**Kick-off: home companion robot**

We want a companion robot for private homes, sold through dealers who deliver, set up and service it. Older people living alone, and families, want something that comes when called, talks, shows pictures and video calls, and waves. It is a rounded, upright figure on wheels, with a lit face, two flippers and a touch screen on its chest. It carries nothing. We plan 150 a year.

**Needs**
- Height 1,000 to 1,300 mm, so that a seated person meets its eye. At most 600 mm wide and deep.
- At most 45 kg, so that two people can carry it upstairs.
- Dry rooms at 5 to 30 °C. 24 V supply, and eight hours on a charge at 50 W.
- At least 0.5 m/s. It crosses 10 mm door sills going ahead, and stops by itself at descending stairs, ahead and astern.
- With its wheels blocked, it stands a push of a fifth of its weight at 1,000 mm height, from any side.
- A 20 N finger push anywhere on the picture doesn't shift the screen.
- A finger caught by a flipper feels at most 30 N.
- A stop button cuts wheels and flippers, even when one contact in the power line has welded.
- It docks at our present charging station, whose two contacts are 64 mm apart and 157 mm above the floor. It also takes our charger's 5.5 x 2.5 mm plug.
- The dealer changes the battery without taking off the body covers.

**Money and means**
- Factory cost at most €3,500. No single tool above €10,000.
- We are a sheet-metal and plastics workshop with two assemblers. We have no paint booth for anything as large as a body cover.

## Design

## What a push, a sill and a stair ask for

I start from a mass of 35 kg. Adding up the pieces gives about 38 kg before the harness, so I work the loads at 38 kg, or 373 N.

- **Push:** a fifth is 75 N. At 1,000 mm that needs a stance of 75 × 1,000 / 373 = 200 mm to every side.
- **Stairs:** stopping from 0.52 m/s at 1.3 m/s² takes 0.52² / 2.6 = 0.10 m and 38 × 1.3 = 49 N.
- **Charge:** 8 h at 50 W is 400 Wh.

## Main choices

| Choice | Taken | Rejected, and why |
|---|---|---|
| Wheels | Two drive wheels amidships, four castors | One rear castor: the tipping line passes 124 mm from the base's centre, against 158 mm |
| Drive | Hub motors | Inboard gearmotors: two of 120 mm leave 125 mm between the wheels, for a 119 mm battery and the suspension |
| Battery | Lithium iron phosphate, 480 Wh, 4.8 kg | Lead-acid: 11.4 kg for 400 Wh at 35 Wh/kg, so 45 kg before the harness |
| Skin | Two formed ABS shells | Injection moulds over 1.1 m long break the tool limit; glass fibre means laying up 300 shells a year by hand |
| Load path | Inner metal frame | Self-supporting skin: each touch of screen or flipper would work its seams |

## Keeping the tyres down on a sill

When the front castors climb 10 mm, the axle line rises 10 × 190 / 320 = 6 mm, and rigid wheels would hang. So each hub motor sits on an aluminium link that turns about a pin 118 mm ahead of the axle. The wheels can rise 9 mm and drop 17 mm.

Each spring gives 1.9 N/mm × 26 mm = 49.4 N. Its lever makes that 49.4 × 158 / 118 = 66 N at the tyre, and half the weight of the swinging parts adds 38 N: 104 N on each tyre.

Separately sprung wheels would leave the body leaning sideways on castors only 152 mm apart. A 40 x 10 mm steel beam ties the links, so the wheels rise and fall together and the body stands on their 410 mm track.

| Axis | Needs | Has |
|---|---|---|
| Drive wheel, castors on a 10 mm sill | 82 N × tan 43° = 76 N, or 3.1 N m each | 4 N m rated |
| Drive wheel, itself on the sill | about 6.2 N m, an estimate | 8 N m peak |
| Flipper | 0.18 kg at some 50 mm: 0.1 N m | 0.5 N m rated |
| Screen, touched at the picture's top edge | 20 N × 105 mm = 2.1 N m | 3 N m friction |

## A frame under a skin with a waist

Four 20 x 20 mm aluminium posts, 647 mm long, stand on a 5 mm steel base plate. The 75 N push puts 75 × 0.97 / (2 × 0.14) = 260 N into each post. The base plate and castor bridges are steel because their weight lies low. The battery lies between the posts, the electronics deck above it. A shoulder plate ties the posts and carries both flipper drives; two shorter posts carry the face's lights.

The neck is 252 mm wide, the body 536 and the head 404. A one-piece skin would lock on its tool, so it parts down the sides. Strips bonded in the front shell fill the 1.6 mm seam with a rib, and fourteen clips in the rear shell draw it shut.

## Flippers that get grabbed

Each flipper's root is a ball in a round socket, so the gap stays 1.5 mm as it flaps. A servo drives it through 2:1 gears. Stalled, that would give 2 × 2 = 4 N m, so the gear grips its shaft through a tolerance ring that slips at 1 N m. A finger at the ball's edge then feels 1 / 0.0445 = 22 N. A potentiometer on the shaft, past the ring, reads the true angle after a slip.

## A screen that gets poked

The 11 inch display tilts from 15 to 40 degrees on two 1.5 N m friction hinges; with 1 N m each, they would creep under a push at the picture's top edge. Its folded steel arm passes through the chest and is screwed to the frame, so touches bypass the skin.

## Seeing walls and edges

A laser scanner looks out through an open slit 86 mm above the floor. Four sensors look 45 degrees down through windows in the same dark band. The inner pair meets the floor 185 mm ahead of the castors, the outer pair 135 mm. From 0.6 m/s the robot would take 0.14 m to stop, so the controller holds the wheels to 60 rpm, or 0.52 m/s, which takes 0.10 m. Three more look straight down at the rear, for backing at 0.2 m/s.

## Pieces and how they are made

| Pieces | Material | Process, and what it asks |
|---|---|---|
| Shells, crown cover, skirt | ABS | Vacuum formed in coloured sheet; the shells' 6 mm thins to about 4 |
| Visor, scanner band, dark panels | PC | Vacuum formed, openings routed |
| Seam strips, screen bezel | ABS | Routed from plate |
| Flipper halves, clips | ABS | Moulded in small aluminium tools; draft |
| Tabs, neck blocks, camera pod | PA12 | Printed; fitted to the skin's curves |
| Light pipes, oval insert, flipper lenses | Resin | Printed |
| Base plate, bridges, brackets | Steel S235 | Laser cut, bent where needed |
| Screen arm | Steel S355 | Laser cut, bent |
| Deck, shoulder plate, head bracket | Aluminium 5052 | Laser cut, the last two bent |
| Swing links, bearing blocks | Aluminium 6061 | Milled; bearing seats cut with their neighbours |
| Flipper shafts, pivot pins | Stainless 303 | Turned |
| Posts; axle beam | Aluminium 6063; steel S235 | Sawn, drilled |

Motors, servos, castors, hinges, battery, sensors, computer and wheel driver are bought.

## Supply, stop and leads

Two relays in series feed the wheel driver and the servos' converter. The stop button has two contacts, one for each relay's coil; a single one that stuck would hold both relays closed. So neither one welded relay nor one stuck contact keeps the drives live. Each 12 V lead has its own fuse. Seven grommets pass the leads through deck, shoulder plate, chest bracket and screen. Wheel leads leave through the hollow axles and loop near the link pivots. A 28 m³/h fan carries off 50 W with about 5 K of warming at free flow.

## Order of assembly and service

1. Swing frame, castor bridges, scanner and tray go on the base plate.
2. Posts, deck and electronics follow, then the shoulder plate with both flipper drives, and the head.
3. Tabs, strips and panels are bonded into the shells on the bench. The front shell slides on, then skirt and screen are fitted.
4. The rear shell snaps on and is screwed; the crown cover closes it.
5. The battery slides in at the rear, and its clamp and the hatch follow.

For a new battery, only hatch and clamp come off. The 119 x 128 mm pack and the 162 mm wide clamp pass the 166 x 222 mm opening.

## Check against the brief

| Target | Verdict |
|---|---|
| Size | Met: 1,150 high, 536 wide, about 540 deep with the screen laid back; the larger foot must stay within 600 both ways |
| 45 kg | Open: 38 kg by sum; harness, larger foot, brakes and contact strip have yet to be weighed against the 7 left |
| 0.5 m/s | To be tested: 60 rpm on 165 mm tyres give 0.52 m/s, and on tyres worn to 160 mm still 0.50 |
| Eight hours | Met with a new pack: 480 / 50 = 9.6 h; it is due for a change at 400 / 480 = 83 % of its capacity |
| 5 to 30 °C room | To be tested: running time and charging at 5 °C, the electronics' warmth at 30 °C |
| 10 mm sill ahead | To be tested; the castors need 76 N of 97 N rated |
| Stairs | Missed astern by the rear sensors, see below; ahead, it stops in 0.10 m and sees at least 0.135, to be tested |
| 75 N push | Missed: it overturns at an estimated 46 N forward with its castors trailing, 73 sideways, and 55 backward after backing; slantwise at 373 × 0.158 = 59 N at most |
| 20 N on the picture | Met by the hinges: 20 × 0.105 = 2.1 N m at its top edge, against 2 × 1.5 = 3 N m. Open for the wheels: the touch pushes back with up to 20 × cos 15° = 19 N and the drives hold 20, so a higher limit toward the rear has to be worked out |
| 30 N on a finger | Open: 22 N at the ring's nominal slip, 25 with the flipper's own 0.1 N m; the ring must slip below 30 × 0.0445 - 0.1 = 1.2 N m, so its spread must be measured |
| Stop with a welded contact | Met for either relay |
| Dock and charger | Met: 64 mm apart, 157 high; 5.5 x 2.5 socket |
| Battery change | Met |
| Cost, tool limit | Not costed, so open until pieces, labour and tools are priced; formed skins, printed fittings, small moulds and bought drives serve them |

**Weak spots**
- A wider stance doesn't fit inside the rounded foot. The foot must grow toward 600 mm, with glides round its rim to catch a tipping robot; both must keep clear of sills, the sensors' beams and the charging station, and their reach has to be worked out.
- A forward push of an estimated 21 N at 1,000 mm already lifts two castors. At rest the drives hold with only 20 N more than a slope asks, so that the robot rolls away first; the margin is thin, so the glides must take this push too.
- The outer stair sensors see only 135 mm ahead, some 30 mm more than the stopping distance. At 0.52 m/s that leaves sensor, controller and wheel driver 0.03 / 0.52 = 0.06 s to react, so this delay and a skewed edge must be tested. As backing starts, the rear castors still stand level with the middle rear sensor, so the rear sensors must look slantwise past them; the angle has to be worked out.
- There is no friction brake: with its supply cut, the robot creeps down a ramp. The wheels need brakes that grip without current, once the glides are there.
- There is no bumper; it feels a touch by the wheels' current. A sill already takes 2 × 6.2 / 0.0825 = 150 N, too much for a person, so a contact strip round the foot must stop the wheels.
- The plastic clamps on the flipper shafts must be tested for creep.

The model below doesn't yet have the larger foot with its glides and contact strip, the slanting rear sensors or the brakes. They and the tests hold up its release.

design.py (build123d, millimetres) builds the pieces and their assembly, and ends with product, the parts list, where each made piece names the folder of its shop programs. Its other words: bodies: what moves as one, the first standing still; joins: how the copies of a body hold; joints: a tree, each at 0 in the pose drawn; stops: copies that meet at the end of a range; couples: gears, screws, belts and cables; rolls: how it runs on the floor; springs: their two ends; cables: drawn only; order: each copy with the way it comes from, and how far; show: about six seconds of the product at work; along: threaded on before the wire is fixed; yearly: how many are made in a year; spec: the ratings, loads, sizes and flows of such a product; drives: what moves each axis. Part 1 of 4:

FILE: design.py
import functools
import math
from itertools import accumulate

from build123d import *


# The robot faces -x, and its left flipper points to -y. The shells part at x = 0.

# ---- Skin. Rows: height, front, back, half width, and by how many per cent the face is fuller than an ellipse.
SKIN = [(-20, 209, 251, 231, 0), (95, 243, 283, 264, 0), (180, 244, 292, 268, 0), (345, 223, 280, 252, 0), (512, 179, 230, 206, 0),
        (640, 127, 181, 153, 0), (715, 105, 152, 126, 0), (775, 141, 160, 146, 2), (850, 190, 183, 186, 4), (942, 198, 196, 202, 5),
        (1050, 185, 170, 181, 5), (1118, 118, 98, 108, 3), (1150, 0, 0, 0, 0)]
SKIN_FOOT = 20  # degrees by which the skin leans out at its foot
WALL = 4  # the mean of a formed 6 mm sheet; fixings and panels lie on its inside, which the tool shapes
BOND, BED, BURR = 0.05, 0.18, 0.3  # least glue line on a small face, and on a large one; the glue fills gaps to 2; broken edge
SEAM = 1.6  # between the shells, filled by the strips' ribs; a drawn sheet can't pass the waist, so they part down the sides
RIM_Z = 22  # the shells stand on their rims, which are trimmed to length from the shoulder sockets
FAR = 400  # clears the whole body

# ---- Face
FACE = [(22, 1083), (67, 1078), (106, 1064), (140, 1039), (160, 1002), (168, 942), (159, 877), (140, 840), (106, 815), (55, 804), (0, 802)]
VISOR_T, VISOR_GAP, VISOR_BACK, MASK_T = 2.5, 0.3, -123, 2
GLOW_Z, GLOW_HALF, GLOW_FULL = 938, (150, 114), 6  # the lit middle
FACE_BACK, FACE_LOW = -105, 790  # where the mask's flange ends
TONGUE_R = 16
CAMERA_Z, CAMERA_X, CAMERA_D, CAMERA_L = 1090, -163, 12, 38  # the lens lies in the pod's surface
CAMERA_NOSE, CAMERA_FLAT, POD_SLEEVE_X, POD_FLARE = (8, 10), 5.3, -138, 30
POD, POD_RISE, POD_DROP, POD_GAP, POD_SPIGOT = (46, 26), 4, 7, 0.4, 15
EYE_Y, EYE_Z, EYE_R, EYE_LEG = 74, 972, 27, 14
SMILE_HALF, SMILE_Z, SMILE_SAG = 26, 880, 12
STROKE, PIPE_W, PIPE_END = 6, 9, -151

# ---- Belly
SLOT_Z, SLOT_END = (58, 91), -50  # the scanner looks out here
BAND_T, BAND_Z, BAND_KNEE = 2, (47, 108), 54  # upright from its knee on
SLIT, SLIT_END_D, SCAN_Z = (370, 10), 12, 86  # open, for the scanner's beam
CLIFF_WINDOW, CLIFF_Z = (28, 32), 77  # open, one for each front cliff sensor, and where its beam passes
ARCH = [(132, 91), (117, 144), (92, 190), (60, 226), (28, 246), (0, 252)]
PANEL_T, PANEL_LAP = 2.7, 10
WINDOW_Z, WINDOW, WINDOW_R, PANE_T = 323, (64, 24), 4, 2  # on the centre line, over the arch
OVAL_Z, OVAL_HALF, OVAL_T, OVAL_LAP = 568, (37, 85), 2.5, 7
SPEAKER_Z, SPEAKER_D, SPEAKER_H, SPEAKER_INSET = (516, 559), 36, 17, 9

# ---- Back
CROWN_AT, CROWN_RISE, CROWN_OUT, CROWN_SEAM = (0, 0, 942), 36, 150, 0.6  # a plane through the head: from this point, so steeply, so far
TAB, TAB_TURNS, TAB_SCREW = (36, 18, 5), (60, 180, 300), 10
FACET_X, HATCH_Z, HATCH, HATCH_R, HATCH_T, HATCH_LAP = 266, 217, (190, 246), 52, 3, 12
HATCH_SCREWS = [(u, v) for u in (-89, 89) for v in (-70, 70)]
FAN_AT, FAN_S, FAN_T, FAN_PITCH = (0, 68), 60, 15, 50
BUTTON_AT, SOCKET_AT, REAR_SONAR_AT, RECEIVER_AT = (-28, 12), (28, 12), (0, -8), (0, -38)
CONTACTS_AT, CONTACT_D, CONTACT_T, CONTACT_STUD = [(-32, -60), (32, -60)], 18, 3, 17
CONTACT_NECK, CONTACT_FLATS, CONTACT_WASHER, CONTACT_NUT, SPRING_WASHER = 10, 8, 1, 4.7, 1.2
STOP_Z, STOP_HOLE = 540, 22.5
MIC_AT, MIC_Z, MIC_D, MIC_RING, MIC_PORT_D, MIC_SCREWS = (-42, 0), 1130, 54, 19, 5, [(0, -10), (0, 10)]

# ---- Tabs, blocks, strips and clips. They are bonded into each shell on the bench, each against an edge or hole that the router has cut.
# Rim tabs and neck blocks are screwed meanwhile to a fixture with the frame's holes, on which the shell lies by its seam and shoulder sockets.
RIM_TAB, RIM_LEAN, RIM_SCREW, RIM_BED, RIM_CROWN = (35, 30, 10), 17.5, 27, 0.3, 215  # length, width and height of the foot
RIM_LEG, LEDGE, FACET_RELIEF = 4, (3, 3), 1.8
RIM_TURNS = (0, 62, 298, 118, 242)  # from the nose; the facet tab is the rear shell's third
STRIP_X, STRIP_W, STRIP_GAP, STRIP_LEAD = (-7.5, 7.5), 14, 0.2, 2.5
SEAM_RIB, RIB_SINK, STRIP_NOTCH = SEAM - 2 * BOND, 1, (22, 3.4)
BODY_STRIP_Z, HEAD_STRIP_Z = (50, 645), 785
BODY_CLIP_Z, BODY_CLIP_R, HEAD_CLIP_Z, HEAD_CLIP_R = (140, 300, 460, 620), 215, (815, 920, 1020), 170  # heights, and the crown of the foot
SEAM_CLIP, CLIP_ROOT, NIB = (30, 14), 13, (1.4, 2)  # the foot's end and width; where the arm is rooted
SNAP_T, SNAP_PLAY, SNAP_BARB, SNAP_PRELOAD, SNAP_NOSE, SNAP_DRAFT = 1.6, 1.5, 3, 0.6, 9, 0.5
TIE_Z, TIE_L, TIE_W = 1119, 17, 30
NECK_SCREW_Y, NECK_BLOCK_W, NECK_BLOCK_H, NECK_SCREW_Z, NECK_SLOT = 12, 44, 24, 704, 7.5
NAPE_Z, NAPE_SEAT, NAPE_SPIGOT, NAPE_WELL = 660, 12, 15, 11  # the rear neck block's screws

# ---- Base. Castors and drive wheels stand as far out as the shell allows.
BASE_X, AXLE_X, TRACK = 20, 14, 410
WHEEL_D, WHEEL_W, HUB_D, AXLE_D, AXLE_FLAT = 165, 45, 128, 16, 6
AXLE_Z = WHEEL_D / 2
BASE_Z, BASE_D, BASE_T, PLATE, SHEET = 25, 460, 5, 3, 2
BASE_TOP = BASE_Z + BASE_T
BEND_R = {2: 2.5, 3: 4, 4: 4}
CLEAR = {3: 3.4, 4: 4.5, 5: 5.5, 6: 6.6}
PRESS_NUT = {4: (5.4, 7.9, 2), 5: (6.4, 8.7, 2)}  # self-clinching: hole, body, height
WHEEL_SLOT, HORN_R = (164, 51), 5
SKIRT_Z, SKIRT_T, SKIRT_R, HEAD_ROOM = 17, 2.3, (203, 208), 13
CASTOR_BASE, CASTOR_TRACK, CASTOR_WELL = 320, 152, 128
CASTOR_D, CASTOR_W, CASTOR_H, CASTOR_TRAIL, CASTOR_PLATE, CASTOR_PITCH = 75, 25, 100, 24, 60, 48
BRIDGE_X, BRIDGE_HALF, BRIDGE_CORNER, BRIDGE_NOTCH = (-60, 30), 156, 40, (14, 64)  # about the line of two castors, +x outward
BRIDGE_PILLARS, BRIDGE_TOP = [(-14, -147), (-44, 0), (-14, 147), (-6, 0)], CASTOR_H + BASE_T
PILLAR_AF, PILLAR_THREAD, PILLAR_STUD = 8, 12, 8
SCANNER_X, SCANNER_Z, SCANNER_S, SCANNER_PITCH = -187, SCAN_Z + 32, 56, 43
SCANNER_RISER_X, SCANNER_FOOT_X = -154, -86
CLIFF_PITCH, CLIFF_EYE, CLIFF_DIP, CLIFF_UP = 34, 14, 45, 30  # the front ones look so far below level, from so far up their brackets
CLIFF_LOOKS = [(56, 8), (160, 20)]  # where a beam passes the band, and its turn off the nose; they meet the floor 185 and 135 ahead of the castors
CLIFF_BRACKET, CLIFF_FEET = (26, 22), (11, 20)
REAR_CLIFFS_AT = [(136, -162), (136, 162), (203, 0)]  # these look straight down; the middle one 47 behind the castors as it backs
SONAR_TURNS, SONAR_Z, SONAR_D = (66, 294, 0), 68, 16
BATTERY, BATTERY_PORT, BATTERY_HANDLE = (196, 119, 128), (104, -25, 55), (20, 80, 10)
TRAY_Z, TRAY_LEG, TRAY_FOOT, TRAY_L, TRAY_SCREWS = 112, 56, 84, 110, (90, 146)
TRAY_LIP, TRAY_TONGUE, TRAY_ARCH = (60, 20), 100, (52, 82)  # the arch clears the axle beam
BATTERY_TOP = TRAY_Z + BATTERY[2]
PAD, PAD_SQUEEZED, TOP_PAD, TOP_PAD_SQUEEZED, TONGUE = (100, 46, 15), 10, (30, 100, 10), 7, (45, 110)
SIDE_PAD = (18, 60, 5)  # on the rear posts, squeezed to 3.5
HOLD_SCREW_Z, HOLD_PILLAR, HOLD_BAR, HOLD_SLOT = 202, 60, (162, 28), 11.5

# ---- Swing frame: two links and the beam under them, about the wheels' axle
LINK_Y, LINK_W, LINK_TOP, LINK_BELLY, LINK_NOSE = 158, 30, 5.5, -16, 10
BEAM = (40, 2 * LINK_Y + LINK_W, 10)
PIVOT, PIN_D, BUSH_D, BUSH_L = (-118, -34.5), 10, 12, 10
TAIL_R, SPRING_X, SPRING_SINK = 178, 40, 3  # the tail ends so far from the pivot
SPRING_D, SPRING_WIRE, SPRING_COILS, SPRING_FITTED, SPRING_FREE = 26, 2, 6, 43, 69  # 104 N on each tyre; the castors carry the other 170 N
BUMP_X, BUMP_D, BUMP_H, DROOP_STOP_H = SPRING_X - 1.5, 15, 30, 10  # in the middle of the spring's sway
SWING = (-4.5, 8.3)  # the wheels rise 9 and drop 17; castors on a step as high as the skirt lift them by 10
CHEEK_IN, CHEEK_L, TOWER_X, LIFT_SWITCH_Z, LIFT_SWITCH_GAP = 16.5, 28, 66, -36.5, 0.8  # the tail covers the switch from a drop of 13
BRACKET_SCREWS = [(x, y) for x in (PIVOT[0], 54) for y in (-7, 7)]  # in the fork, and at the tower
CLAMP, CLAMP_SCREWS = (46, 29, 8), (30, 16)
LINK_FLOOR = BASE_TOP - AXLE_Z
SPRING_SEAT = LINK_TOP - SPRING_SINK
TOWER_TOP = SPRING_SEAT + SPRING_FITTED

# ---- Frame
FRAME_X, POST_BASE, POST_PITCH, POST_S, POST_L, POST_LIP = 25, 140, 146, 20, 647, 1.8  # 3.5 on each side of the battery, which foam takes up
POSTS_AT = [(FRAME_X + i * POST_BASE / 2, j * POST_PITCH / 2) for i in (-1, 1) for j in (-1, 1)]
SHELF_Z = BASE_TOP + POST_L
SHELF_TOP = SHELF_Z + PLATE
SHELF_X, SHELF_HALF, SHELF_TAB_X, SHELF_HOLES = (-60, 144), 85, -84, [(75, -48), (75, 48)]
DECK_Z, DECK_X, DECK_HALF, DECK_CORNER, ANGLE_LEG, ANGLE_SCREW = 258, (-180, 232), 200, 92, 32, 22
DECK_TOP = DECK_Z + PLATE
DECK_HOLES, GROMMET_D = [(-105, -100), (-105, 100), (140, -125)], 25
DEPTH_X, DEPTH_SENSOR, LENS_PITCH, HOOD = -215, (14, 62, 20), 20, (10, 70, 28)
HEAD_POSTS_AT, HEAD_POST_L = [(-42, -35), (-42, 35)], 360
HEAD_TOP = SHELF_TOP + HEAD_POST_L
HEAD_WEB_X, HEAD_WEB_Z, HEAD_BRACKET_W, HEAD_BRACKET_END = -138, 868, 110, -28
ANTENNA_AT = (100, 0)
CLIP_Z = (420, 580)
CHEST_X, CHEST_TOP, CHEST_SCREW_Z, CHEST_PORT_Z = -120, 660, (608, 648), 636
CROSS_HOLE_D = 5.3

# ---- Electronics. Cases: place, size, pitch of the screws.
DRIVER = (25, -146), (130, 97, 31), (140, 60)
COMPUTER = (25, 146), (126, 102, 34), (136, 70)
NAVIGATOR = (-5, 0), (56, 90, 24), (66, 60)
AMPLIFIER = (-92, -140), (50, 42, 16), (60, 26)
CASE_EAR = 2
BOARD_T, STANDOFF = 1.6, 8
BOARD_Z = DECK_TOP + STANDOFF
POWER_AT, POWER_BOARD, POWER_SCREWS = (183, 0), (92, 210), [(x, y) for x in (-41, 41) for y in (-100, -25, 25, 100)]
MOTION_AT, MOTION_BOARD, MOTION_SCREWS = (-130, 0), (80, 130), [(x, y) for x in (-35, 35) for y in (-60, 60)]
LED_BOARD_Z, LED_BOARD, LED_CORNER, LED_SCREWS = 935, (228, 150), 16, [(x, y) for x in (-44, 44) for y in (-40, 60)]
FUSE_AT = (36, -79)
POWER_SOCKETS = {"battery": (22, -96), "driver": (-22, -96), "hatch": (36, 0), "stop": (37, 38), "motion": (-26, 20), "link": (2, 20),
                 "face": (-28, 99), "amplifier": (-14, 99), "navigator": (0, 99), "computer": (14, 99)}
HATCH_PLUG_PITCH = 4.2  # Mini-Fit Jr, 2 x 8
MOTION_SOCKETS = {"left servo": (33, -44), "serial": (33, -22), "power": (33, 0), "face": (33, 22), "right servo": (33, 44), "can": (21, -58), "link": (0, -58),
                  "left lift": (-21, -58), "right lift": (-21, 58), "middle cliff": (-8, 58), "left angle": (8, 58), "right angle": (21, 58),
                  "left rear cliff": (-33, -50), "left sonar": (-33, -38), "left outer cliff": (-33, -26),
                  "left inner cliff": (-33, -14), "front sonar": (-33, 0), "right inner cliff": (-33, 14), "right outer cliff": (-33, 26), "right sonar": (-33, 38), "right rear cliff": (-33, 50)}
LED_SOCKETS = {"power": (80, -45), "signal": (-80, -45)}

# ---- Flippers, about the ball's centre, +y along the blade. Rows: reach, half width, half height.
SHOULDER_Y, SHOULDER_Z, SHOULDER_LIP, SHOULDER_BLEND, SHOULDER_CUT = 128, 716, 147, 12, 106
BALL_R, BALL_GAP, BALL_BACK, FLIPPER_WALL, FLIPPER_BLEND = 44.5, 1.5, -14, 2.5, 10
BLADE = [(14, 33, 25), (34, 38, 27), (54, 42, 29.5), (75, 41, 28), (97, 35, 23), (115, 25, 16), (128, 14, 9), (134, 4.5, 3)]
LENS_Z, LENS_WALL = -6, 2.5
CLAMPS_AT, CLAMP_SEAT, LENS_SCREWS, LENS_SEAT = [(-33.5, 0), (33.5, 0)], -5.5, [(0, 85), (0, 109)], -10
BOSS_D, WELL_D, WELL_WALL, PILOT_D, RIB, BOSS_DRAFT, SHUT_OFF = 6, 6.2, 1.8, 2.4, 1.2, 0.6, 3
DROOP, DROOP_MOST, FLAP = (25, 10), 26, 45
OVERRUN, LUG_Z, LUG_W = 2, 38, 10  # hard stops, so far past the travel
SHAFT_D, SHAFT_HALF, SHAFT_FLATS, SHAFT_END, COLLAR_D, COLLAR_L = 8, 39, 6, 10.5, 11, 4
BEARING_D, BEARING_W, BEARING_FLANGE, BEARING_SEAT = 16, 5, (18, 1.1), 15.99  # F688ZZ
BLOCK_X, BLOCK_HALF, BLOCK_END, BLOCK_SCREWS, BLOCK_DOWEL = (-12, 8), 16, -98, (-90, -58), -49  # the dowel, at the toe, centres the ball in its socket
DOWEL, DOWEL_FIT, PRESS = (4, 10), 4.02, 0.02
MODULE, WHEEL_TEETH, PINION_TEETH, BACKLASH, GEAR_X, GEAR_HUB = 1, 48, 24, 0.1, (20, 26), 18
CLUTCH_D, CLUTCH_L, CLUTCH_GRIP, GEAR_GROOVE = 9, 14, 0.04, (7, 0.94)  # a tolerance ring in the gear, and a DIN 6799 clip behind it
GEAR_SPAN = MODULE * (WHEEL_TEETH + PINION_TEETH) / 2
SERVO, SERVO_AXIS, SERVO_EARS, SERVO_UP, SERVO_PITCH = (40.4, 20, 36.7), 10.1, (54.5, 2.5), 10, (49.5, 10)  # standard servo case
SERVO_WINDOW = (SERVO[0] + 0.2, SERVO[1] + 4)  # its ends set the gears' centres
SPLINE_D, SPLINE_Z = 5.9, (11.6, 15.4)  # 25 tooth servo spline
POT_D, POT_X, POT_FOOT, POT_SCREWS = 24, (-25, -18), 2.5, [(-15, -10), (-15, 10)]  # a potentiometer on the shaft's flats, and where its rotor lies

# ---- Screen
SCREEN, SCREEN_R, SCREEN_AT, TILT, TILT_RANGE = (260, 180, 18), 6, (-203, 0, 617), 22, (15, 40)  # placed by the middle of its back
GLASS, GLASS_R, LCD, BEZEL_SCREWS = (252, 172, 2), 3, (236, 150, 6), [(x, y) for x in (-110, 110) for y in (-83.5, 83.5)]
TAPE_W, TAPE_T = 6, 0.5  # under the glass
HINGE_DROP, HINGE_Y, HINGE_S, HINGE_T, HINGE_R, HINGE_PITCH, HINGE_SPLIT = 30, 26, 40, 5, 5.5, 25, 24.8
ARM_T, ARM_W, ARM_H, ARM_HEAD, ARM_SCREW_Y, ARM_SCREW_UP, ARM_GAP = 4, 48, 22, (22, 110), 8, 15, 2.5
SCREEN_PORT = (0, 8)  # a USB-C plug passes its grommet

LOW = (Align.CENTER, Align.CENTER, Align.MIN)
HIGH = (Align.CENTER, Align.CENTER, Align.MAX)
SIDES = (-1, 1)  # left, right


def cos(degrees):
    return math.cos(math.radians(degrees))


def sin(degrees):
    return math.sin(math.radians(degrees))


def grid(pitch):
    return [(i * pitch[0] / 2, j * pitch[1] / 2) for i in SIDES for j in SIDES]


def span(x=(-FAR, FAR), y=(-FAR, FAR), z=(-FAR, 3 * FAR)):
    """The block between these limits."""
    return Solid.make_box(x[1] - x[0], y[1] - y[0], z[1] - z[0], Plane((x[0], y[0], z[0])))


def bent(plane, t, *points):
    """The section of a folded sheet, along the middle of its thickness."""
    with BuildSketch(plane) as section:
        with BuildLine():
            FilletPolyline(*points, radius=BEND_R[t] + t / 2)
        trace(line_width=t)
    return section.sketch


# ================================================================ The skin

def oval(left, right, half, full_left=0, full_right=0):
    """Two half ellipses, each swollen at its diagonals by so many per cent."""
    points = []
    for turn in range(0, 360, 15):
        reach, full = (left, full_left) if cos(turn) < 0 else (right, full_right)
        swell = 1 + full / 100 * sin(2 * turn) ** 2
        points.append((reach * cos(turn) * swell, half * sin(turn) * swell))
    return Wire([Edge.make_spline(points, periodic=True, parameters=list(range(25)))])


def skin_rows(inset, count=44):
    """The rows at even steps, each moved in square to the skin."""
    run = [0, *accumulate(math.hypot(b[0] - a[0], b[3] - a[3]) for a, b in zip(SKIN, SKIN[1:]))]
    lines = [Edge.make_spline([(row[k], row[4], row[0]) for row in SKIN], [(sin(SKIN_FOOT), 0, cos(SKIN_FOOT)), (-SKIN[-2][k] / SKIN[-2][3], 0, 0)],
                              parameters=run, scale=False).geom_adaptor() for k in (1, 2, 3)]
    rows = []
    for k in range(count):
        along = (run[-1] - 3) * k / (count - 1)
        points, ways = [line.Value(along) for line in lines], [line.DN(along, 1) for line in lines]
        rise = inset * ways[2].X() / math.hypot(ways[2].X(), ways[2].Z())
        radii = [p.X() - (inset * math.hypot(w.X(), w.Z()) - rise * w.X()) / w.Z() for p, w in zip(points, ways)]
        rows.append((points[2].Z() + rise, *radii, points[2].Y()))
    return rows


@functools.cache
def hull(inset):
    """The bowling pin, so far under its surface."""
    return Solid.make_loft([Pos(0, 0, z) * oval(*sizes) for z, *sizes in skin_rows(inset)])


@functools.cache
def skin(inset):
    """The hull with its two shoulder sockets blended in and the flat for the hatch."""
    radius = BALL_R + BALL_GAP + WALL - inset
    body = hull(inset).fuse(*[Solid.make_sphere(radius, Plane((0, side * SHOULDER_Y, SHOULDER_Z), (0, -side, 0), (0, 0, 1))) for side in SIDES])
    roots = [edge for face in body.faces().filter_by(GeomType.SPHERE) for edge in face.edges()]
    return body.fillet(SHOULDER_BLEND + inset, roots).cut(span(x=(FACET_X - inset, FAR)))


def on_skin(start, way, inset=0):
    """The plane that touches the hull where a ray from inside leaves it; its y is uphill."""
    point, normal = max(hull(inset).find_intersection_points(Axis(start, way)), key=lambda hit: hit[0].dot(Vector(way)))
    return Plane(point, Vector(0, 0, 1).cross(normal), normal)


def on_front(z, inset=0):
    return on_skin((0, 0, z), (-1, 0, 0), inset)


def on_side(turn, z, inset):
    return on_skin((BASE_X, 0, z), (-cos(turn), -sin(turn), 0), inset)


def forward(outline):
    """A front view drawn out through the front shell."""
    return Compound([Solid.extrude(Plane.YZ * face, (-FAR, 0, 0)) for face in outline.faces()])


def layer(room, outer, inner):
    """What lies in the room between two depths under the skin."""
    return (room & hull(outer)).cut(hull(inner))


def face_outline():
    with BuildSketch() as opening:
        with BuildLine():
            edge, low = FACE[0], FACE[0][1] - (FACE[0][0] - TONGUE_R)
            Spline(*FACE, *[(-y, z) for y, z in FACE[-2::-1]])
            for side in SIDES:  # the tongue that carries the camera
                TangentArc((side * edge[0], edge[1]), (side * TONGUE_R, low), tangent=(-side, 0))
            ThreePointArc((-TONGUE_R, low), (0, low - TONGUE_R), (TONGUE_R, low))
        make_face()
    return opening.sketch


def visor_outline():
    with BuildSketch() as outline:
        add(face_outline())
        offset(amount=-VISOR_GAP)
    return outline.sketch


def glow_outline(grow=0):
    return Pos(0, GLOW_Z) * Face(oval(GLOW_HALF[0] + grow, GLOW_HALF[0] + grow, GLOW_HALF[1] + grow, GLOW_FULL, GLOW_FULL))


def belly_outline():
    """The scanner's slot with the arch above it."""
    with BuildSketch() as opening:
        with BuildLine():
            Spline(*ARCH, *[(-y, z) for y, z in ARCH[-2::-1]])
            Polyline((-ARCH[0][0], SLOT_Z[1]), (-FAR, SLOT_Z[1]), (-FAR, SLOT_Z[0]), (FAR, SLOT_Z[0]), (FAR, SLOT_Z[1]), ARCH[0])
        make_face()
    return opening.sketch


def window_outline():
    with BuildSketch() as opening:
        with Locations((0, WINDOW_Z)):
            RectangleRounded(*WINDOW, WINDOW_R)
    return opening.sketch


def oval_outline(grow=0):
    with BuildSketch() as opening:
        with Locations((0, OVAL_Z)):
            Ellipse(OVAL_HALF[0] + grow, OVAL_HALF[1] + grow)
    return opening.sketch


def camera_outline():
    with BuildSketch() as opening:
        with Locations((0, CAMERA_Z)):
            Circle(POD_SPIGOT / 2 + BOND)
    return opening.sketch


def eye_line(side):
    y = side * EYE_Y
    with BuildLine() as line:
        Line((y - EYE_R, EYE_Z - EYE_LEG), (y - EYE_R, EYE_Z))
        ThreePointArc((y - EYE_R, EYE_Z), (y, EYE_Z + EYE_R), (y + EYE_R, EYE_Z))
        Line((y + EYE_R, EYE_Z), (y + EYE_R, EYE_Z - EYE_LEG))
    return line.wire()


def smile_line():
    return Wire([Edge.make_three_point_arc((-SMILE_HALF, SMILE_Z), (0, SMILE_Z - SMILE_SAG), (SMILE_HALF, SMILE_Z))])


def stroke(line, width):
    return Face(line.offset_2d(width / 2))


CROWN_WAY = Vector(cos(CROWN_RISE), 0, sin(CROWN_RISE))
CROWN = Plane(Vector(CROWN_AT) + CROWN_WAY * CROWN_OUT, (0, 1, 0), CROWN_WAY)
HATCH_PLANE = Plane((FACET_X, 0, HATCH_Z), (0, 1, 0), (1, 0, 0))
STOP_PLANE = on_skin((0, 0, STOP_Z), (1, 0, 0))
MIC_PORTS = [(MIC_RING * cos(a), MIC_RING * sin(a)) for a in range(0, 360, 60)]
MIC_PLANES = [on_skin((MIC_AT[0] + x, y, GLOW_Z), (0, 0, 1)) for x, y in MIC_PORTS]
BAND_R = [on_skin((0, 0, BAND_KNEE), way, WALL + BED).origin.dot(Vector(way)) for way in ((-1, 0, 0), (0, 1, 0))]  # ahead, and to the side
SONAR_PLANES = [Plane((-BAND_R[0] * cos(turn), -BAND_R[1] * sin(turn), SONAR_Z), z_dir=(-cos(turn) / BAND_R[0], -sin(turn) / BAND_R[1], 0)).offset(BED) for turn in SONAR_TURNS]
SPEAKER_PLANES = [on_front(z).offset(-SPEAKER_INSET) for z in SPEAKER_Z]


def tab_plane(turn):
    """Under the crown cover's edge, x toward the cover's middle."""
    out = CROWN.x_dir * sin(turn) + CROWN.y_dir * cos(turn)
    at = on_skin(CROWN.origin, out, WALL + 2 * BOND)
    return Plane(at.origin, CROWN_WAY - at.z_dir * CROWN_WAY.dot(at.z_dir), at.z_dir)


def rim_place(turn):
    """On the floor, under the shell's inside at the middle of the tab's face; x points out."""
    at = on_side(turn, (RIM_Z + BAND_Z[0]) / 2, WALL + RIM_BED)
    return Plane((at.origin.X, at.origin.Y, 0), (at.z_dir.X, at.z_dir.Y, 0), (0, 0, 1)).location


def seam_place(side, z):
    """At the seam, on the shell's inside under both edges of a clip: x to the back, y outward."""
    low, high = [on_skin((SEAM / 2, 0, z + edge * SEAM_CLIP[1] / 2), (0, side, 0), WALL).origin for edge in SIDES]
    return Plane((0, (low.Y + high.Y) / 2, z), (1, 0, 0), side * (high - low)).location * Pos(0, -2 * BOND, -SEAM_CLIP[1] / 2)


TAB_PLANES = [tab_plane(turn) for turn in TAB_TURNS]
RIM_PLACES = [rim_place(turn) for turn in RIM_TURNS]
FACET_PLACE = Pos(FACET_X - WALL - BOND, 0)
RIM_SCREWS = [tuple((place * Pos(-RIM_SCREW, 0)).position)[:2] for place in (*RIM_PLACES, FACET_PLACE)]
NAPE_PLANES = [Plane((SHELF_X[1], side * NECK_SCREW_Y, NAPE_Z), (0, 0, 1), (1, 0, 0)) for side in SIDES]
SHOULDER_CUTS = [span(y=sorted((side * SHOULDER_LIP, side * FAR)), z=(SHOULDER_Z - SHOULDER_CUT / 2, SHOULDER_Z + SHOULDER_CUT / 2)) for side in SIDES]


def bore(plane, d, reach=12):
    """A hole through the wall at this plane."""
    return Solid.make_cylinder(d / 2, 2 * reach, plane.offset(-reach))


def make_front_shell():
    with BuildPart() as shell:
        add(skin(0) & span(x=(-FAR, -SEAM / 2), z=(RIM_Z, 3 * FAR)))
        add(skin(WALL), mode=Mode.SUBTRACT)
        add(SHOULDER_CUTS, mode=Mode.SUBTRACT)
        add([forward(outline) for outline in (face_outline(), camera_outline(), oval_outline(), window_outline())], mode=Mode.SUBTRACT)
        add(forward(belly_outline()).moved(Pos(SLOT_END, 0)), mode=Mode.SUBTRACT)
        add([bore(plane, MIC_PORT_D) for plane in MIC_PLANES], mode=Mode.SUBTRACT)  # microphone ports
    return shell.part


def hatch_outline():
    """The battery and its clamp pass through."""
    with BuildSketch() as opening:
        RectangleRounded(HATCH[0] - 2 * HATCH_LAP, HATCH[1] - 2 * HATCH_LAP, HATCH_R - HATCH_LAP)
    return opening.sketch


def nape_holes():
    with BuildSketch(*NAPE_PLANES) as holes:
        Circle(NAPE_SPIGOT / 2 + 2 * BOND)
    return holes.sketch


def make_rear_shell():
    with BuildPart() as shell:
        add(skin(0) & span(x=(SEAM / 2, FAR), z=(RIM_Z, 3 * FAR)))
        add(skin(WALL), mode=Mode.SUBTRACT)
        add(SHOULDER_CUTS, mode=Mode.SUBTRACT)
        split(bisect_by=CROWN, keep=Keep.BOTTOM)
        extrude(HATCH_PLANE * hatch_outline(), amount=2 * WALL, both=True, mode=Mode.SUBTRACT)
        add([bore(HATCH_PLANE.shift_origin(HATCH_PLANE.from_local_coords(at)), 4) for at in HATCH_SCREWS], mode=Mode.SUBTRACT)  # for M3 inserts
        add(bore(STOP_PLANE, STOP_HOLE), mode=Mode.SUBTRACT)
        extrude(nape_holes(), amount=FAR, mode=Mode.SUBTRACT)  # for the neck block's spigots
    return shell.part


TAB_SCREW_PLANES = [Plane(on_skin((plane * Pos(TAB_SCREW, 0, -TAB[2])).position, plane.z_dir).origin, plane.x_dir, plane.z_dir).offset(-0.6) for plane in TAB_PLANES]
COVER_SCREW_PLANES = [Plane(CROWN.location.inverse() * plane.location) for plane in TAB_SCREW_PLANES]


def make_crown_cover():
    """Built on the plane of its rim."""
    with BuildPart() as cover:
        add(CROWN.to_local_coords(layer(Solid.make_cylinder(FAR / 2, FAR / 4, CROWN.offset(CROWN_SEAM / 2)), 0, WALL)))
        rim = CROWN.to_local_coords(hull(BOND) & Face.make_rect(FAR, FAR, CROWN.offset(CROWN_SEAM / 2 + BURR / 2))).face()
        extrude(rim, amount=FAR, both=True, mode=Mode.INTERSECT)
        for plane in COVER_SCREW_PLANES:  # countersunk for M3
            add([bore(plane, CLEAR[3]), Solid.make_cone(CLEAR[3] / 2, CLEAR[3] / 2 + 3, 3, plane.offset(-1.7))], mode=Mode.SUBTRACT)
    return cover.part


def make_crown_tab():
    """Bonded under the rear shell; the crown cover, screwed to its free end while the glue is wet, places it"""
    crown_r = 170
    with BuildPart() as tab:
        Box(TAB[0], TAB[1], TAB[2] + 1, align=HIGH)
        fillet(tab.edges().filter_by(Axis.Z), 4)
        with Locations((0, 0, -crown_r)):
            Sphere(crown_r, rotation=(90, 0, 0), mode=Mode.INTERSECT)
        with Locations((TAB_SCREW, 0)):
            Hole(2)  # for an M3 insert
    return tab.part


FACE_ROOM = span(x=(-FAR, FACE_BACK), z=(FACE_LOW, 3 * FAR))


def mask_notch():
    with BuildSketch() as notch:
        with Locations((0, CAMERA_Z + 20)):
            SlotCenterToCenter(40, POD_SPIGOT + 1, 90)
    return notch.sketch


def make_face_mask():
    """The ledge that the visor is bonded on. It keeps the backlight off the visor's edge, which so stays dark"""
    with BuildPart() as mask:
        add(layer(FACE_ROOM, WALL + BOND, WALL + BOND + MASK_T))
        add([forward(glow_outline()), forward(mask_notch())], mode=Mode.SUBTRACT)
        add(forward(glow_outline(BURR)).cut(hull(WALL + BOND + 1.5 * BURR)), mode=Mode.SUBTRACT)  # takes off the feather edge
    return mask.part


def make_visor():
    """One smooth shield of translucent blue, lit from behind, that fills the head's opening."""
    with BuildPart() as visor:
        add(layer(forward(visor_outline()), WALL - VISOR_T, WALL))
        add([forward(stroke(line, STROKE)) for line in (eye_line(-1), eye_line(1), smile_line())], mode=Mode.SUBTRACT)
        split(bisect_by=Plane.YZ.offset(VISOR_BACK), keep=Keep.BOTTOM)  # flats behind its cheeks, on which it stands to be trimmed
    return visor.part


def light_pipe(line):
    """Leads the LEDs' light out through the visor as a sharp line; it is bedded flush in clear glue, with its shoulder behind the slot."""
    with BuildPart() as pipe:
        add(forward(stroke(line, STROKE - 2 * BED)) & hull(WALL - VISOR_T))
        add(forward(stroke(line, PIPE_W)) & hull(WALL + BOND))
        split(bisect_by=Plane.YZ.offset(PIPE_END), keep=Keep.BOTTOM)
    return pipe.part


def make_left_eye():
    return light_pipe(eye_line(-1))


def make_right_eye():
    with BuildPart() as eye:
        add(make_left_eye())
        mirror(about=Plane.XZ, mode=Mode.REPLACE)
    return eye.part


def make_smile():
    return light_pipe(smile_line())


CAMERA_PLANE = Plane((CAMERA_X, 0, CAMERA_Z), (0, 0, 1), (-1, 0, 0))


def camera_section(grow=0):
    """The barrel, with its flat toward +x."""
    with BuildSketch() as section:
        Circle(CAMERA_D / 2 + grow)
        split(bisect_by=Plane.YZ.offset(CAMERA_FLAT + grow), keep=Keep.BOTTOM)
    return section.sketch


def make_camera_pod():
    seat = on_front(CAMERA_Z)
    with BuildPart() as pod:
        for height, shrink in ((-3, -3), (POD_RISE + 1, 9)):
            with BuildSketch(seat.offset(height)):
                with Locations((0, -POD_DROP)):
                    SlotOverall(POD[0] - shrink, POD[1] - shrink, rotation=90)
        loft()
        add(hull(-POD_RISE), mode=Mode.INTERSECT)
        add(hull(-POD_GAP), mode=Mode.SUBTRACT)
        add(Solid.make_cylinder(POD_SPIGOT / 2, FAR, CAMERA_PLANE.offset(CAMERA_X - POD_SLEEVE_X)) & hull(-2 * POD_GAP))  # sleeve, bonded in the shell
        extrude(CAMERA_PLANE.offset(-CAMERA_NOSE[1]) * camera_section(BOND), amount=-CAMERA_L, mode=Mode.SUBTRACT)  # its step sets the depth, its flat the roll
        with Locations(CAMERA_PLANE.offset(-2)):  # the mouth flares, and leaves the view free to 50 degrees down
            Cylinder(CAMERA_NOSE[0] / 2 + BED, CAMERA_L, mode=Mode.SUBTRACT)
            Cone(CAMERA_NOSE[0] / 2 + BED, CAMERA_NOSE[0] / 2 + BED + CAMERA_L * sin(POD_FLARE), CAMERA_L * cos(POD_FLARE), align=LOW, mode=Mode.SUBTRACT)
    return pod.part


ARCH_ROOM = span(x=(-FAR, 0), y=(-ARCH[0][0] - PANEL_LAP, ARCH[0][0] + PANEL_LAP), z=(SLOT_Z[1], ARCH[-1][1] + PANEL_LAP))
WINDOW_ROOM = span(x=(-FAR, 0), y=(-WINDOW[0] / 2 - PANEL_LAP, WINDOW[0] / 2 + PANEL_LAP), z=(WINDOW_Z - WINDOW[1] / 2 - PANEL_LAP, WINDOW_Z + WINDOW[1] / 2 + PANEL_LAP))
BAND_ROOM = span(x=(-FAR, SLOT_END + 2 * PANEL_LAP), z=BAND_Z)


def make_arched_panel():
    """Bonded behind the arch, one wall deep"""
    with BuildPart() as panel:
        add(layer(ARCH_ROOM, WALL + BOND, WALL + BOND + PANEL_T))
    return panel.part


def make_sensor_window():
    with BuildPart() as pane:
        add(layer(WINDOW_ROOM, WALL + BOND, WALL + BOND + PANE_T))
    return pane.part


def make_sensor_hood():
    """Holds the depth sensor against its pane, and walls each lens off from the others' reflections"""
    face = Plane((DEPTH_X, 0, WINDOW_Z), (0, 1, 0), (1, 0, 0))
    with BuildPart() as hood:
        add(span((-FAR, DEPTH_X + HOOD[0]), (-HOOD[1] / 2, HOOD[1] / 2), (WINDOW_Z - HOOD[2] / 2, WINDOW_Z + HOOD[2] / 2)) & hull(WALL + PANE_T + 2 * BOND))
        with BuildSketch(face):
            RectangleRounded(DEPTH_SENSOR[1] + 0.4, DEPTH_SENSOR[2] + 0.4, 5.2)
        extrude(amount=HOOD[0], mode=Mode.SUBTRACT)
        chamfer(hood.faces().sort_by(Axis.X)[-1].inner_wires()[0].edges(), 0.8)
        with Locations(face):
            with GridLocations(LENS_PITCH, 0, 3, 1):
                Cone(9, 5, 8, align=HIGH, mode=Mode.SUBTRACT)
    return hood.part


def band_form(inset):
    """A flange that follows the shell, and the upright wall above it; so far in."""
    foot = BAND_Z[0] - 10
    rings = [(foot, *[on_skin((0, 0, foot), way, WALL + BED).origin.dot(Vector(way)) for way in ((-1, 0, 0), (0, 1, 0))]), (BAND_KNEE, *BAND_R), (BAND_Z[1] + 30, *BAND_R)]
    rings[0] = tuple(low + 2 * (low - high) for low, high in zip(*rings[:2]))
    return Solid.make_loft([Wire([Pos(0, 0, z) * Edge.make_ellipse(front - inset, side - inset)]) for z, front, side in rings], ruled=True)


CLIFF_WINDOWS_AT = [(side * y, SCAN_Z + SLIT[1] / 2 - CLIFF_WINDOW[1] / 2) for side in SIDES for y, turn in CLIFF_LOOKS]


def slit_outline():
    """The scanner's slit, and hanging from it the windows of the cliff sensors."""
    with BuildSketch() as opening:
        with Locations((0, SCAN_Z)):
            SlotOverall(*SLIT)
        with Locations(*CLIFF_WINDOWS_AT):
            RectangleRounded(*CLIFF_WINDOW, 4)
    return opening.sketch


SLIT_ENDS = [Plane((-BAND_R[0] * math.sqrt(1 - k ** 2), BAND_R[1] * k, SCAN_Z), z_dir=(-math.sqrt(1 - k ** 2) / BAND_R[0], k / BAND_R[1], 0))
             for k in [side * (SLIT[0] / 2 - 2) / BAND_R[1] for side in SIDES]]


def make_scanner_band():
    """Stands on the front shell's three rim tabs, which set its height."""
    with BuildPart() as band:
        add(band_form(0) & BAND_ROOM)
        add(band_form(BAND_T), mode=Mode.SUBTRACT)
        add(forward(slit_outline()), mode=Mode.SUBTRACT)
        add([bore(plane, SLIT_END_D, 5) for plane in SLIT_ENDS], mode=Mode.SUBTRACT)  # crack stops
        add([bore(plane, SONAR_D + 0.25, 5) for plane in SONAR_PLANES], mode=Mode.SUBTRACT)
    return band.part


def make_oval_insert():
    """Black, flush with the chest: the screen's arm comes out at its top, and two speakers play through it."""
    with BuildPart() as insert:
        add(forward(oval_outline(-0.3)) & hull(0))
        add(forward(oval_outline(OVAL_LAP)) & hull(WALL + BOND))
        add(forward(oval_outline(-2 * OVAL_T)) & hull(OVAL_T), mode=Mode.SUBTRACT)
        add(hull(WALL + OVAL_T), mode=Mode.SUBTRACT)
        for plane in SPEAKER_PLANES:  # seats and sound holes
            add(bore(plane.offset(10), SPEAKER_D + 4).cut(bore(plane.offset(10), SPEAKER_D - 4)) & hull(OVAL_T / 2))
            with BuildSketch(plane):
                Circle(SPEAKER_D / 2 + 0.2)
            extrude(amount=-3, mode=Mode.SUBTRACT)
            with BuildSketch(plane):
                with Locations((0, 0), *PolarLocations(6, 6).local_locations, *PolarLocations(12, 12).local_locations):
                    Circle(1)
            extrude(amount=2 * SPEAKER_INSET, mode=Mode.SUBTRACT)
        add(span(y=(-ARM_W / 2 - ARM_GAP, ARM_W / 2 + ARM_GAP), z=(ARM_Z - ARM_GAP, ARM_Z + ARM_H + ARM_GAP)), mode=Mode.SUBTRACT)
    return insert.part


def rim_section(*face):
    """A foot on the base plate, a leg past its edge, and a ledge on which the shell's rim stands; the face is bonded to the shell, from the rim up."""
    (low, rim), (high, top) = face[0], face[-1]
    with BuildSketch(Plane.XZ) as section:
        Polygon((-RIM_TAB[0], BASE_TOP), (low - RIM_LEG, BASE_TOP), (low - RIM_LEG, rim - LEDGE[1]), (low + LEDGE[0], rim - LEDGE[1]), (low + LEDGE[0], rim), *face,
                (high - RIM_TAB[2], top), (-RIM_TAB[0], BASE_TOP + RIM_TAB[2]), align=None)
    return section.sketch


def make_rim_tab():
    """Curved to the shell. It carries the shell on the base plate, and is screwed from below"""
    lean = (BAND_Z[0] - RIM_Z) / 2 * sin(RIM_LEAN) / cos(RIM_LEAN)
    axis, arc = Axis((-RIM_CROWN, 0, 0), (0, 0, 1)), math.degrees(RIM_TAB[1] / RIM_CROWN)
    with BuildPart() as tab:
        revolve(rim_section((-lean, RIM_Z - 2 * BOND), (lean, BAND_Z[0] - BOND)).rotate(axis, -arc / 2), axis, arc)
        with Locations((-RIM_SCREW, 0, BAND_Z[0])):
            Hole(2.5)  # for an M4 insert
    return tab.part


def make_facet_tab():
    """The rim tab under the hatch, where the shell is flat and upright"""
    with BuildPart() as tab:
        extrude(rim_section((-FACET_RELIEF, RIM_Z - 2 * BOND), (0, BASE_TOP), (0, BAND_Z[0])), amount=RIM_TAB[1] / 2, both=True)
        with Locations((-RIM_SCREW, 0, BAND_Z[0])):
            Hole(2.5)  # for an M4 insert
    return tab.part


def seam_section(inset):
    """The hull where the shells part."""
    half = [(width, z) for z, front, back, width, full in skin_rows(inset)]
    with BuildSketch() as section:
        with BuildLine():
            Spline(*half, *[(-y, z) for y, z in half[::-1]])
            Line(half[0], (-half[0][0], half[0][1]))
        make_face()
    return section.face()


def strip_outline(room, depth):
    """Lies behind the seam, from so far under the skin. It is bonded to the front shell with its rib against the edge; the rear shell rides up its chamfer and closes on the rib"""
    return (Plane.YZ * (seam_section(depth) - seam_section(WALL + STRIP_W)) & room).face()


def strip_notches(places):
    """Room for what reaches forward to the rear shell's edge at these places."""
    with BuildSketch(*[Plane(place.position, place.z_axis.direction, (1, 0, 0)) for place in places]) as notches:
        RectangleRounded(STRIP_NOTCH[0], 2 * STRIP_NOTCH[1] + 2 * WALL, 3.2)
    return notches.sketch


def notches_at(heights, sides=SIDES):
    return [seam_place(side, z) * Pos(0, WALL, SEAM_CLIP[1] / 2) for side in sides for z in heights]


def body_strip_outline(depth=WALL + STRIP_GAP):
    with BuildSketch() as outline:
        add(Plane.YZ.to_local_coords(strip_outline(span(y=(0, FAR), z=BODY_STRIP_Z), depth)))
        fillet(outline.vertices().sort_by(Axis.X)[0], 3)
    return (Plane.YZ * outline.sketch).face()


def body_strip_notches():
    return strip_notches(notches_at(BODY_CLIP_Z, (1,)))


def head_strip_outline(depth=WALL + STRIP_GAP):
    with BuildSketch() as outline:
        add(Plane.YZ.to_local_coords(strip_outline(span(z=(HEAD_STRIP_Z, 3 * FAR)), depth)))
        with Locations((0, TIE_Z + 5)):  # lug for the crown tie
            RectangleRounded(TIE_W, TIE_W, 4)
        fillet(outline.vertices().filter_by(lambda v: abs(v.X) < TIE_W and TIE_Z + 5 < v.Y < TIE_Z + 20), 4)
    return (Plane.YZ * outline.sketch).face()


def head_strip_notches():
    return strip_notches([*notches_at(HEAD_CLIP_Z), Plane((0, 0, SKIN[-1][0] - BURR), z_dir=(0, 1, 0)).location])


def outer_edges(strip, x):
    """The edges of this side face that lie on the shell."""
    return [edge for edge in strip.edges() if abs(edge.center().X - x) < 0.01 and not hull(WALL + STRIP_W / 4).is_inside(edge @ 0.5)]


def make_body_strip():
    """Chamfered on both sides, so that it fits left and right."""
    with BuildPart() as strip:
        extrude(body_strip_outline(), amount=STRIP_X[1], both=True)
        chamfer([edge for x in STRIP_X for edge in outer_edges(strip, x)], STRIP_LEAD)
        extrude(body_strip_outline(RIB_SINK), amount=SEAM_RIB / 2, both=True)
        extrude(body_strip_notches(), amount=STRIP_W, both=True, mode=Mode.SUBTRACT)
    return strip.part


def make_head_strip():
    with BuildPart() as strip:
        extrude(head_strip_outline(), amount=STRIP_X[1], both=True)
        chamfer(outer_edges(strip, STRIP_X[1]), STRIP_LEAD)
        extrude(head_strip_outline(RIB_SINK), amount=SEAM_RIB / 2, both=True)
        extrude(head_strip_notches(), amount=STRIP_W, both=True, mode=Mode.SUBTRACT)
        with Locations(Plane((0, 0, TIE_Z), z_dir=(1, 0, 0))):
            Hole(2.5)  # for an M4 insert
    return strip.part


def seam_clip(crown):
    """Bonded in the rear shell, with its nib against the edge. The arm springs over the strip and stays bent: its 45 degree ramp draws the seam shut and flush
    wherever it meets the strip's corner, and a firm pull lets it go"""
    edge, end, corner = SEAM / 2 - 2 * BOND, SEAM_CLIP[0], Vector(STRIP_X[0], 2 * BOND - STRIP_W)
    top = corner.Y - SNAP_PLAY
    low = top - SNAP_T
    toe, root, heel = [Vector(x, -x ** 2 / (2 * crown)) for x in (edge, CLIP_ROOT, end)]
    ramp = corner + (SNAP_PLAY + SNAP_PRELOAD, -SNAP_PLAY), corner + (SNAP_PRELOAD - SNAP_BARB, SNAP_BARB)
    tip, under = Vector(ramp[1].X - SNAP_NOSE, top), Vector(0, -SNAP_T)
    with BuildPart() as clip:
        with BuildSketch() as section:
            with BuildLine():  # the brace
                RadiusArc(root, heel, crown)
                Polyline(heel, heel + under, (CLIP_ROOT + 2 * SNAP_T, low), (CLIP_ROOT, low), root)
            make_face()
            offset(amount=-SNAP_T, kind=Kind.INTERSECTION, mode=Mode.SUBTRACT)
            Polygon(root, toe, toe + (0, NIB[1]), toe + (-NIB[0], NIB[1]), toe + (-NIB[0], -SNAP_T), root + under, align=None)
            Polygon((CLIP_ROOT, top), *ramp, tip, tip + under, ramp[1] + 1.25 * under, ramp[0] + (-SNAP_T / 3, -SNAP_T), (CLIP_ROOT, low), align=None)
            fillet(section.vertices().filter_by(lambda v: CLIP_ROOT - 0.01 < v.X < end - 1 and low + 1 < v.Y < -1), 0.5)
        extrude(amount=SEAM_CLIP[1], taper=SNAP_DRAFT)
    return clip.part


def make_body_clip():
    return seam_clip(BODY_CLIP_R)


def make_head_clip():
    return seam_clip(HEAD_CLIP_R)


def make_crown_tie():
    """Bonded under the rear shell's crown, with its nib against the edge; it is screwed to the head strip through the crown's opening"""
    edge, finger = SEAM / 2 - BOND, (-SEAM_CLIP[1] / 2, SEAM_CLIP[1] / 2)
    with BuildPart() as tie:
        add(span((STRIP_X[1], STRIP_X[1] + TIE_L), (-TIE_W / 2, TIE_W / 2), (TIE_Z - 10, 3 * FAR)))
        add(span((edge - NIB[0], STRIP_X[1]), finger, (SKIN[-1][0] - WALL - NIB[1] - BURR, 3 * FAR)))
        add(hull(WALL + BOND), mode=Mode.INTERSECT)
        add(span((edge - NIB[0], edge), finger, (SKIN[-1][0] - WALL - NIB[1], SKIN[-1][0] - NIB[1])))
        with Locations(Plane((0, 0, TIE_Z), z_dir=(1, 0, 0))):
            Hole(CLEAR[4] / 2, TIE_W)
    return tie.part


def make_microphone_seat():
    """Bonded under the crown, with a duct from each port, and as wide, to its microphone"""
    with BuildPart() as seat:
        with Locations((*MIC_AT, MIC_Z)):
            Cylinder(MIC_D / 2, 30, align=LOW)
            with Locations(*MIC_PORTS):
                Cylinder(MIC_PORT_D / 2, 30, align=LOW, mode=Mode.SUBTRACT)
            with Locations(*MIC_SCREWS):
                Cylinder(1.15, 9, align=LOW, mode=Mode.SUBTRACT)
        add(hull(WALL + 2 * BOND), mode=Mode.INTERSECT)
    return seat.part

def make_front_neck_block():
    """Bonded in the front shell, with its apron astride the top of the oval insert; it is screwed to the shoulder plate's front tab"""
    across = (-NECK_BLOCK_W / 2, NECK_BLOCK_W / 2)
    with BuildPart() as block:
        add(layer(span((-FAR, 0), across, (OVAL_Z + OVAL_HALF[1], NECK_SCREW_Z)), WALL + BOND, 2 * WALL))
        add(forward(oval_outline(OVAL_LAP + BOND)), mode=Mode.SUBTRACT)
        add(span((-FAR, SHELF_TAB_X), across, (NECK_SCREW_Z - NECK_BLOCK_H / 2, NECK_SCREW_Z + NECK_BLOCK_H / 2)) & hull(WALL + BOND))
        with Locations(Plane.YZ.offset(SHELF_TAB_X)):
            with Locations(*[(side * NECK_SCREW_Y, NECK_SCREW_Z) for side in SIDES]):
                Hole(2.5, 11)  # for M4 inserts
    return block.part


def make_rear_neck_block():
    """Bonded in the rear shell, with two spigots in its holes; screws down the spigots draw it to the shoulder plate's rear tab"""
    with BuildPart() as block:
        add(span((SHELF_X[1], FAR), (-NECK_BLOCK_W / 2, NECK_BLOCK_W / 2), (NAPE_Z - NECK_BLOCK_H / 2, NAPE_Z + NECK_BLOCK_H / 2)) & hull(WALL + BOND))
        add([Solid.make_cylinder(NAPE_SPIGOT / 2, FAR, plane) & hull(0) for plane in NAPE_PLANES])
        with BuildSketch(*NAPE_PLANES):
            SlotOverall(NECK_SLOT, CLEAR[4])
        extrude(amount=NAPE_SEAT, mode=Mode.SUBTRACT)
        add([Solid.make_cylinder(NAPE_WELL / 2, FAR, plane.offset(NAPE_SEAT)) for plane in NAPE_PLANES], mode=Mode.SUBTRACT)
    return block.part


def contact_neck(grow=0):
    with BuildSketch() as section:
        Circle(CONTACT_NECK / 2 + grow)
        Rectangle(2 * CONTACT_NECK, CONTACT_FLATS + 2 * grow, mode=Mode.INTERSECT)
    return section.sketch


def make_hatch():
    """Service panel with the fan's grille"""
    with BuildPart() as hatch:
        with BuildSketch():
            RectangleRounded(*HATCH, HATCH_R)
            holes = [(HATCH_SCREWS, CLEAR[3]), ([BUTTON_AT], 19.2), ([SOCKET_AT], 12.2), ([REAR_SONAR_AT], SONAR_D + 0.25), ([RECEIVER_AT], 10.2)]
            for places, d in holes:
                with Locations(*places):
                    Circle(d / 2, mode=Mode.SUBTRACT)
            with Locations(*CONTACTS_AT):
                add(contact_neck(0.1), mode=Mode.SUBTRACT)
            with Locations(FAN_AT):
                with GridLocations(FAN_PITCH, FAN_PITCH, 2, 2):
                    Circle(CLEAR[4] / 2, mode=Mode.SUBTRACT)
                for v in range(-24, 25, 8):
                    with Locations((0, v)):
                        SlotOverall(round(2 * math.sqrt(28 ** 2 - v ** 2)), 4.5, mode=Mode.SUBTRACT)
        extrude(amount=HATCH_T)
    return hatch.part


def make_dock_contact():
    """A brass button with an M5 stud. Its neck is as long as the hatch is thick, so that the inner nut seats on brass, and has flats against turning.
    The lead's terminal lies between that nut and a second one, under a spring washer: no plastic is in the joint"""
    with BuildPart() as contact:
        Cylinder(CONTACT_D / 2, CONTACT_T, align=LOW)
        chamfer(contact.edges().sort_by(Axis.Z)[-1], 0.5)
        extrude(contact_neck(), amount=-HATCH_T)
        Cylinder(2.5, CONTACT_STUD, align=HIGH)
        chamfer(contact.edges().sort_by(Axis.Z)[0], 0.6)
        with Locations((0, 0, -HATCH_T - 1)):  # thread relief
            Cylinder(3, 2, mode=Mode.SUBTRACT)
            Cylinder(1.9, 2)
    return contact.part


# ================================================================ Base and wheels

BRIDGES = [Location((BASE_X + way * CASTOR_BASE / 2, 0, CASTOR_H), (0, 0, 180 * (way < 0))) for way in SIDES]  # front, rear
CASTORS_AT = [(BASE_X + x, y) for x, y in grid((CASTOR_BASE, CASTOR_TRACK))]
BRIDGE_HOLES = [tuple((bridge * Pos(at)).position)[:2] for bridge in BRIDGES for at in BRIDGE_PILLARS]
BRACKET_HOLES = [(AXLE_X + x, side * LINK_Y + y) for side in SIDES for x, y in BRACKET_SCREWS]
TRAY_HOLES = [(FRAME_X + x, y) for x, y in grid(TRAY_SCREWS)]
SCANNER_HOLES = [(SCANNER_X + x, y) for x, y in grid((SCANNER_PITCH, SCANNER_PITCH))]
CLIFF_TAB = Location((0, 0, PLATE / 2), (0, CLIFF_DIP - 90, 0)) * Pos(CLIFF_UP, 0, PLATE / 2) * Rot(0, 0, 90)  # the sensor's seat on its bracket


def cliff_place(y, turn):
    """The bracket's knee on the front bridge, x along the beam, which passes the middle of its window."""
    reach = CLIFF_TAB.position.X + (BRIDGE_TOP + CLIFF_TAB.position.Z - CLIFF_Z) * cos(CLIFF_DIP) / sin(CLIFF_DIP)
    return Location((-BAND_R[0] * math.sqrt(1 - (y / BAND_R[1]) ** 2), y, BRIDGE_TOP), (0, 0, 180 - turn)) * Pos(-reach, 0)


CLIFF_BRACKETS = [cliff_place(side * y, side * turn) for side in SIDES for y, turn in CLIFF_LOOKS]
CLIFF_FOOT_HOLES = [tuple((place * Pos(-back, 0)).position)[:2] for place in CLIFF_BRACKETS for back in CLIFF_FEET]
REAR_CLIFFS = [Location((x, y, BASE_TOP), (0, 0, 90)) for x, y in REAR_CLIFFS_AT]
CLIFF_HOLES = [tuple((place * Pos(0, side * CLIFF_PITCH / 2)).position)[:2] for place in REAR_CLIFFS for side in SIDES]


def pierce(*holes):
    """Round holes in the open sketch: (places, diameter), ..."""
    for places, d in holes:
        with Locations(*places):
            Circle(d / 2, mode=Mode.SUBTRACT)


def floor_outline():
    """Of base plate and skirt: a disc, notched for the wheels and castors."""
    with BuildSketch() as outline:
        with Locations((BASE_X, 0)):
            Circle(BASE_D / 2)
        with Locations(*[(AXLE_X, side * (TRACK + WHEEL_SLOT[1]) / 2) for side in SIDES]):
            RectangleRounded(WHEEL_SLOT[0], 2 * WHEEL_SLOT[1], 12, mode=Mode.SUBTRACT)
        pierce((CASTORS_AT, CASTOR_WELL))
        fillet(outline.vertices().filter_by(lambda v: abs(math.hypot(v.X - BASE_X, v.Y) - BASE_D / 2) < 0.01 and abs(v.Y) > 1), HORN_R)
        pierce((REAR_CLIFFS_AT, CLIFF_EYE))
    return outline.sketch


def make_base_plate():
    with BuildPart() as plate:
        with BuildSketch():
            add(floor_outline())
            pierce((POSTS_AT + BRACKET_HOLES + BRIDGE_HOLES + RIM_SCREWS, CLEAR[5]))
            pierce(([(AXLE_X + BUMP_X, side * LINK_Y) for side in SIDES], 10))  # room for the droop stops' nuts
            pierce((CLIFF_HOLES, 3), (TRAY_HOLES, 5))  # tapped
        extrude(amount=BASE_T)
    return plate.part


def skirt_form(inset):
    """The tray's outside, so far in."""
    shift = inset * math.tan(math.atan2(BASE_Z - SKIRT_T - SKIRT_Z, SKIRT_R[1] - SKIRT_R[0]) / 2)
    return Solid.make_cone(SKIRT_R[0] - shift, SKIRT_R[1] - shift, BASE_Z - SKIRT_T - SKIRT_Z, Plane((BASE_X, 0, SKIRT_Z + inset)))


def skirt_holes():
    """For the rim screws, and for the heads of those screws that stand over the tray's slope."""
    with BuildSketch() as holes:
        with Locations(*RIM_SCREWS):
            Circle(CLEAR[5] / 2)
        with Locations(*[(x, y) for x, y in BRIDGE_HOLES + BRACKET_HOLES if math.hypot(x - BASE_X, y) > SKIRT_R[0] - HEAD_ROOM / 2]):
            Circle(HEAD_ROOM / 2)
    return holes.sketch


def make_skirt():
    """The dark tray that closes the underside."""
    with BuildPart() as skirt:
        with Locations((BASE_X, 0, BASE_Z)):
            Cylinder(BASE_D / 2 + 1, SKIRT_T, align=HIGH)
        add(skirt_form(0))
        fillet(skirt.edges().sort_by(Axis.Z)[0], SKIRT_T)
        add(skirt_form(SKIRT_T), mode=Mode.SUBTRACT)
        extrude(floor_outline(), amount=BASE_TOP, mode=Mode.INTERSECT)
        extrude(skirt_holes(), amount=BASE_TOP, mode=Mode.SUBTRACT)
    return skirt.part


def hat(t, foot, leg, top):
    """A hat section across y, its feet on z = 0 and the underside of its top at that height."""
    half = [(foot, t / 2), (leg + t / 2, t / 2), (leg + t / 2, top + t / 2)]
    return bent(Plane.YZ, t, *half, *[(-y, z) for y, z in half[::-1]])


def make_castor_bridge():
    """Stands on four pillars, with a castor under each end. The front one also carries the scanner and four cliff sensors."""
    with BuildPart() as bridge:
        with BuildSketch() as sheet:
            with Locations((sum(BRIDGE_X) / 2, 0)):
                Rectangle(BRIDGE_X[1] - BRIDGE_X[0], 2 * BRIDGE_HALF)
            chamfer(sheet.vertices().group_by(Axis.X)[-1], BRIDGE_CORNER)
            with Locations((BRIDGE_X[1], 0)):  # room for the scanner
                Rectangle(2 * BRIDGE_NOTCH[0], BRIDGE_NOTCH[1], mode=Mode.SUBTRACT)
            fillet(sheet.vertices(), 3)
            pierce((BRIDGE_PILLARS, CLEAR[5]))
            pierce(([(x, side * CASTOR_TRACK / 2 + y) for side in SIDES for x, y in grid((CASTOR_PITCH, CASTOR_PITCH))], 6),
                   ([tuple(Plane(BRIDGES[0]).to_local_coords(Vector(at)))[:2] for at in CLIFF_FOOT_HOLES], 3))  # tapped
        extrude(amount=BASE_T)
    return bridge.part


SCANNER_FEET = [(x, y) for x, y in BRIDGE_HOLES[:len(BRIDGE_PILLARS)] if abs(y) < SCANNER_S / 2]
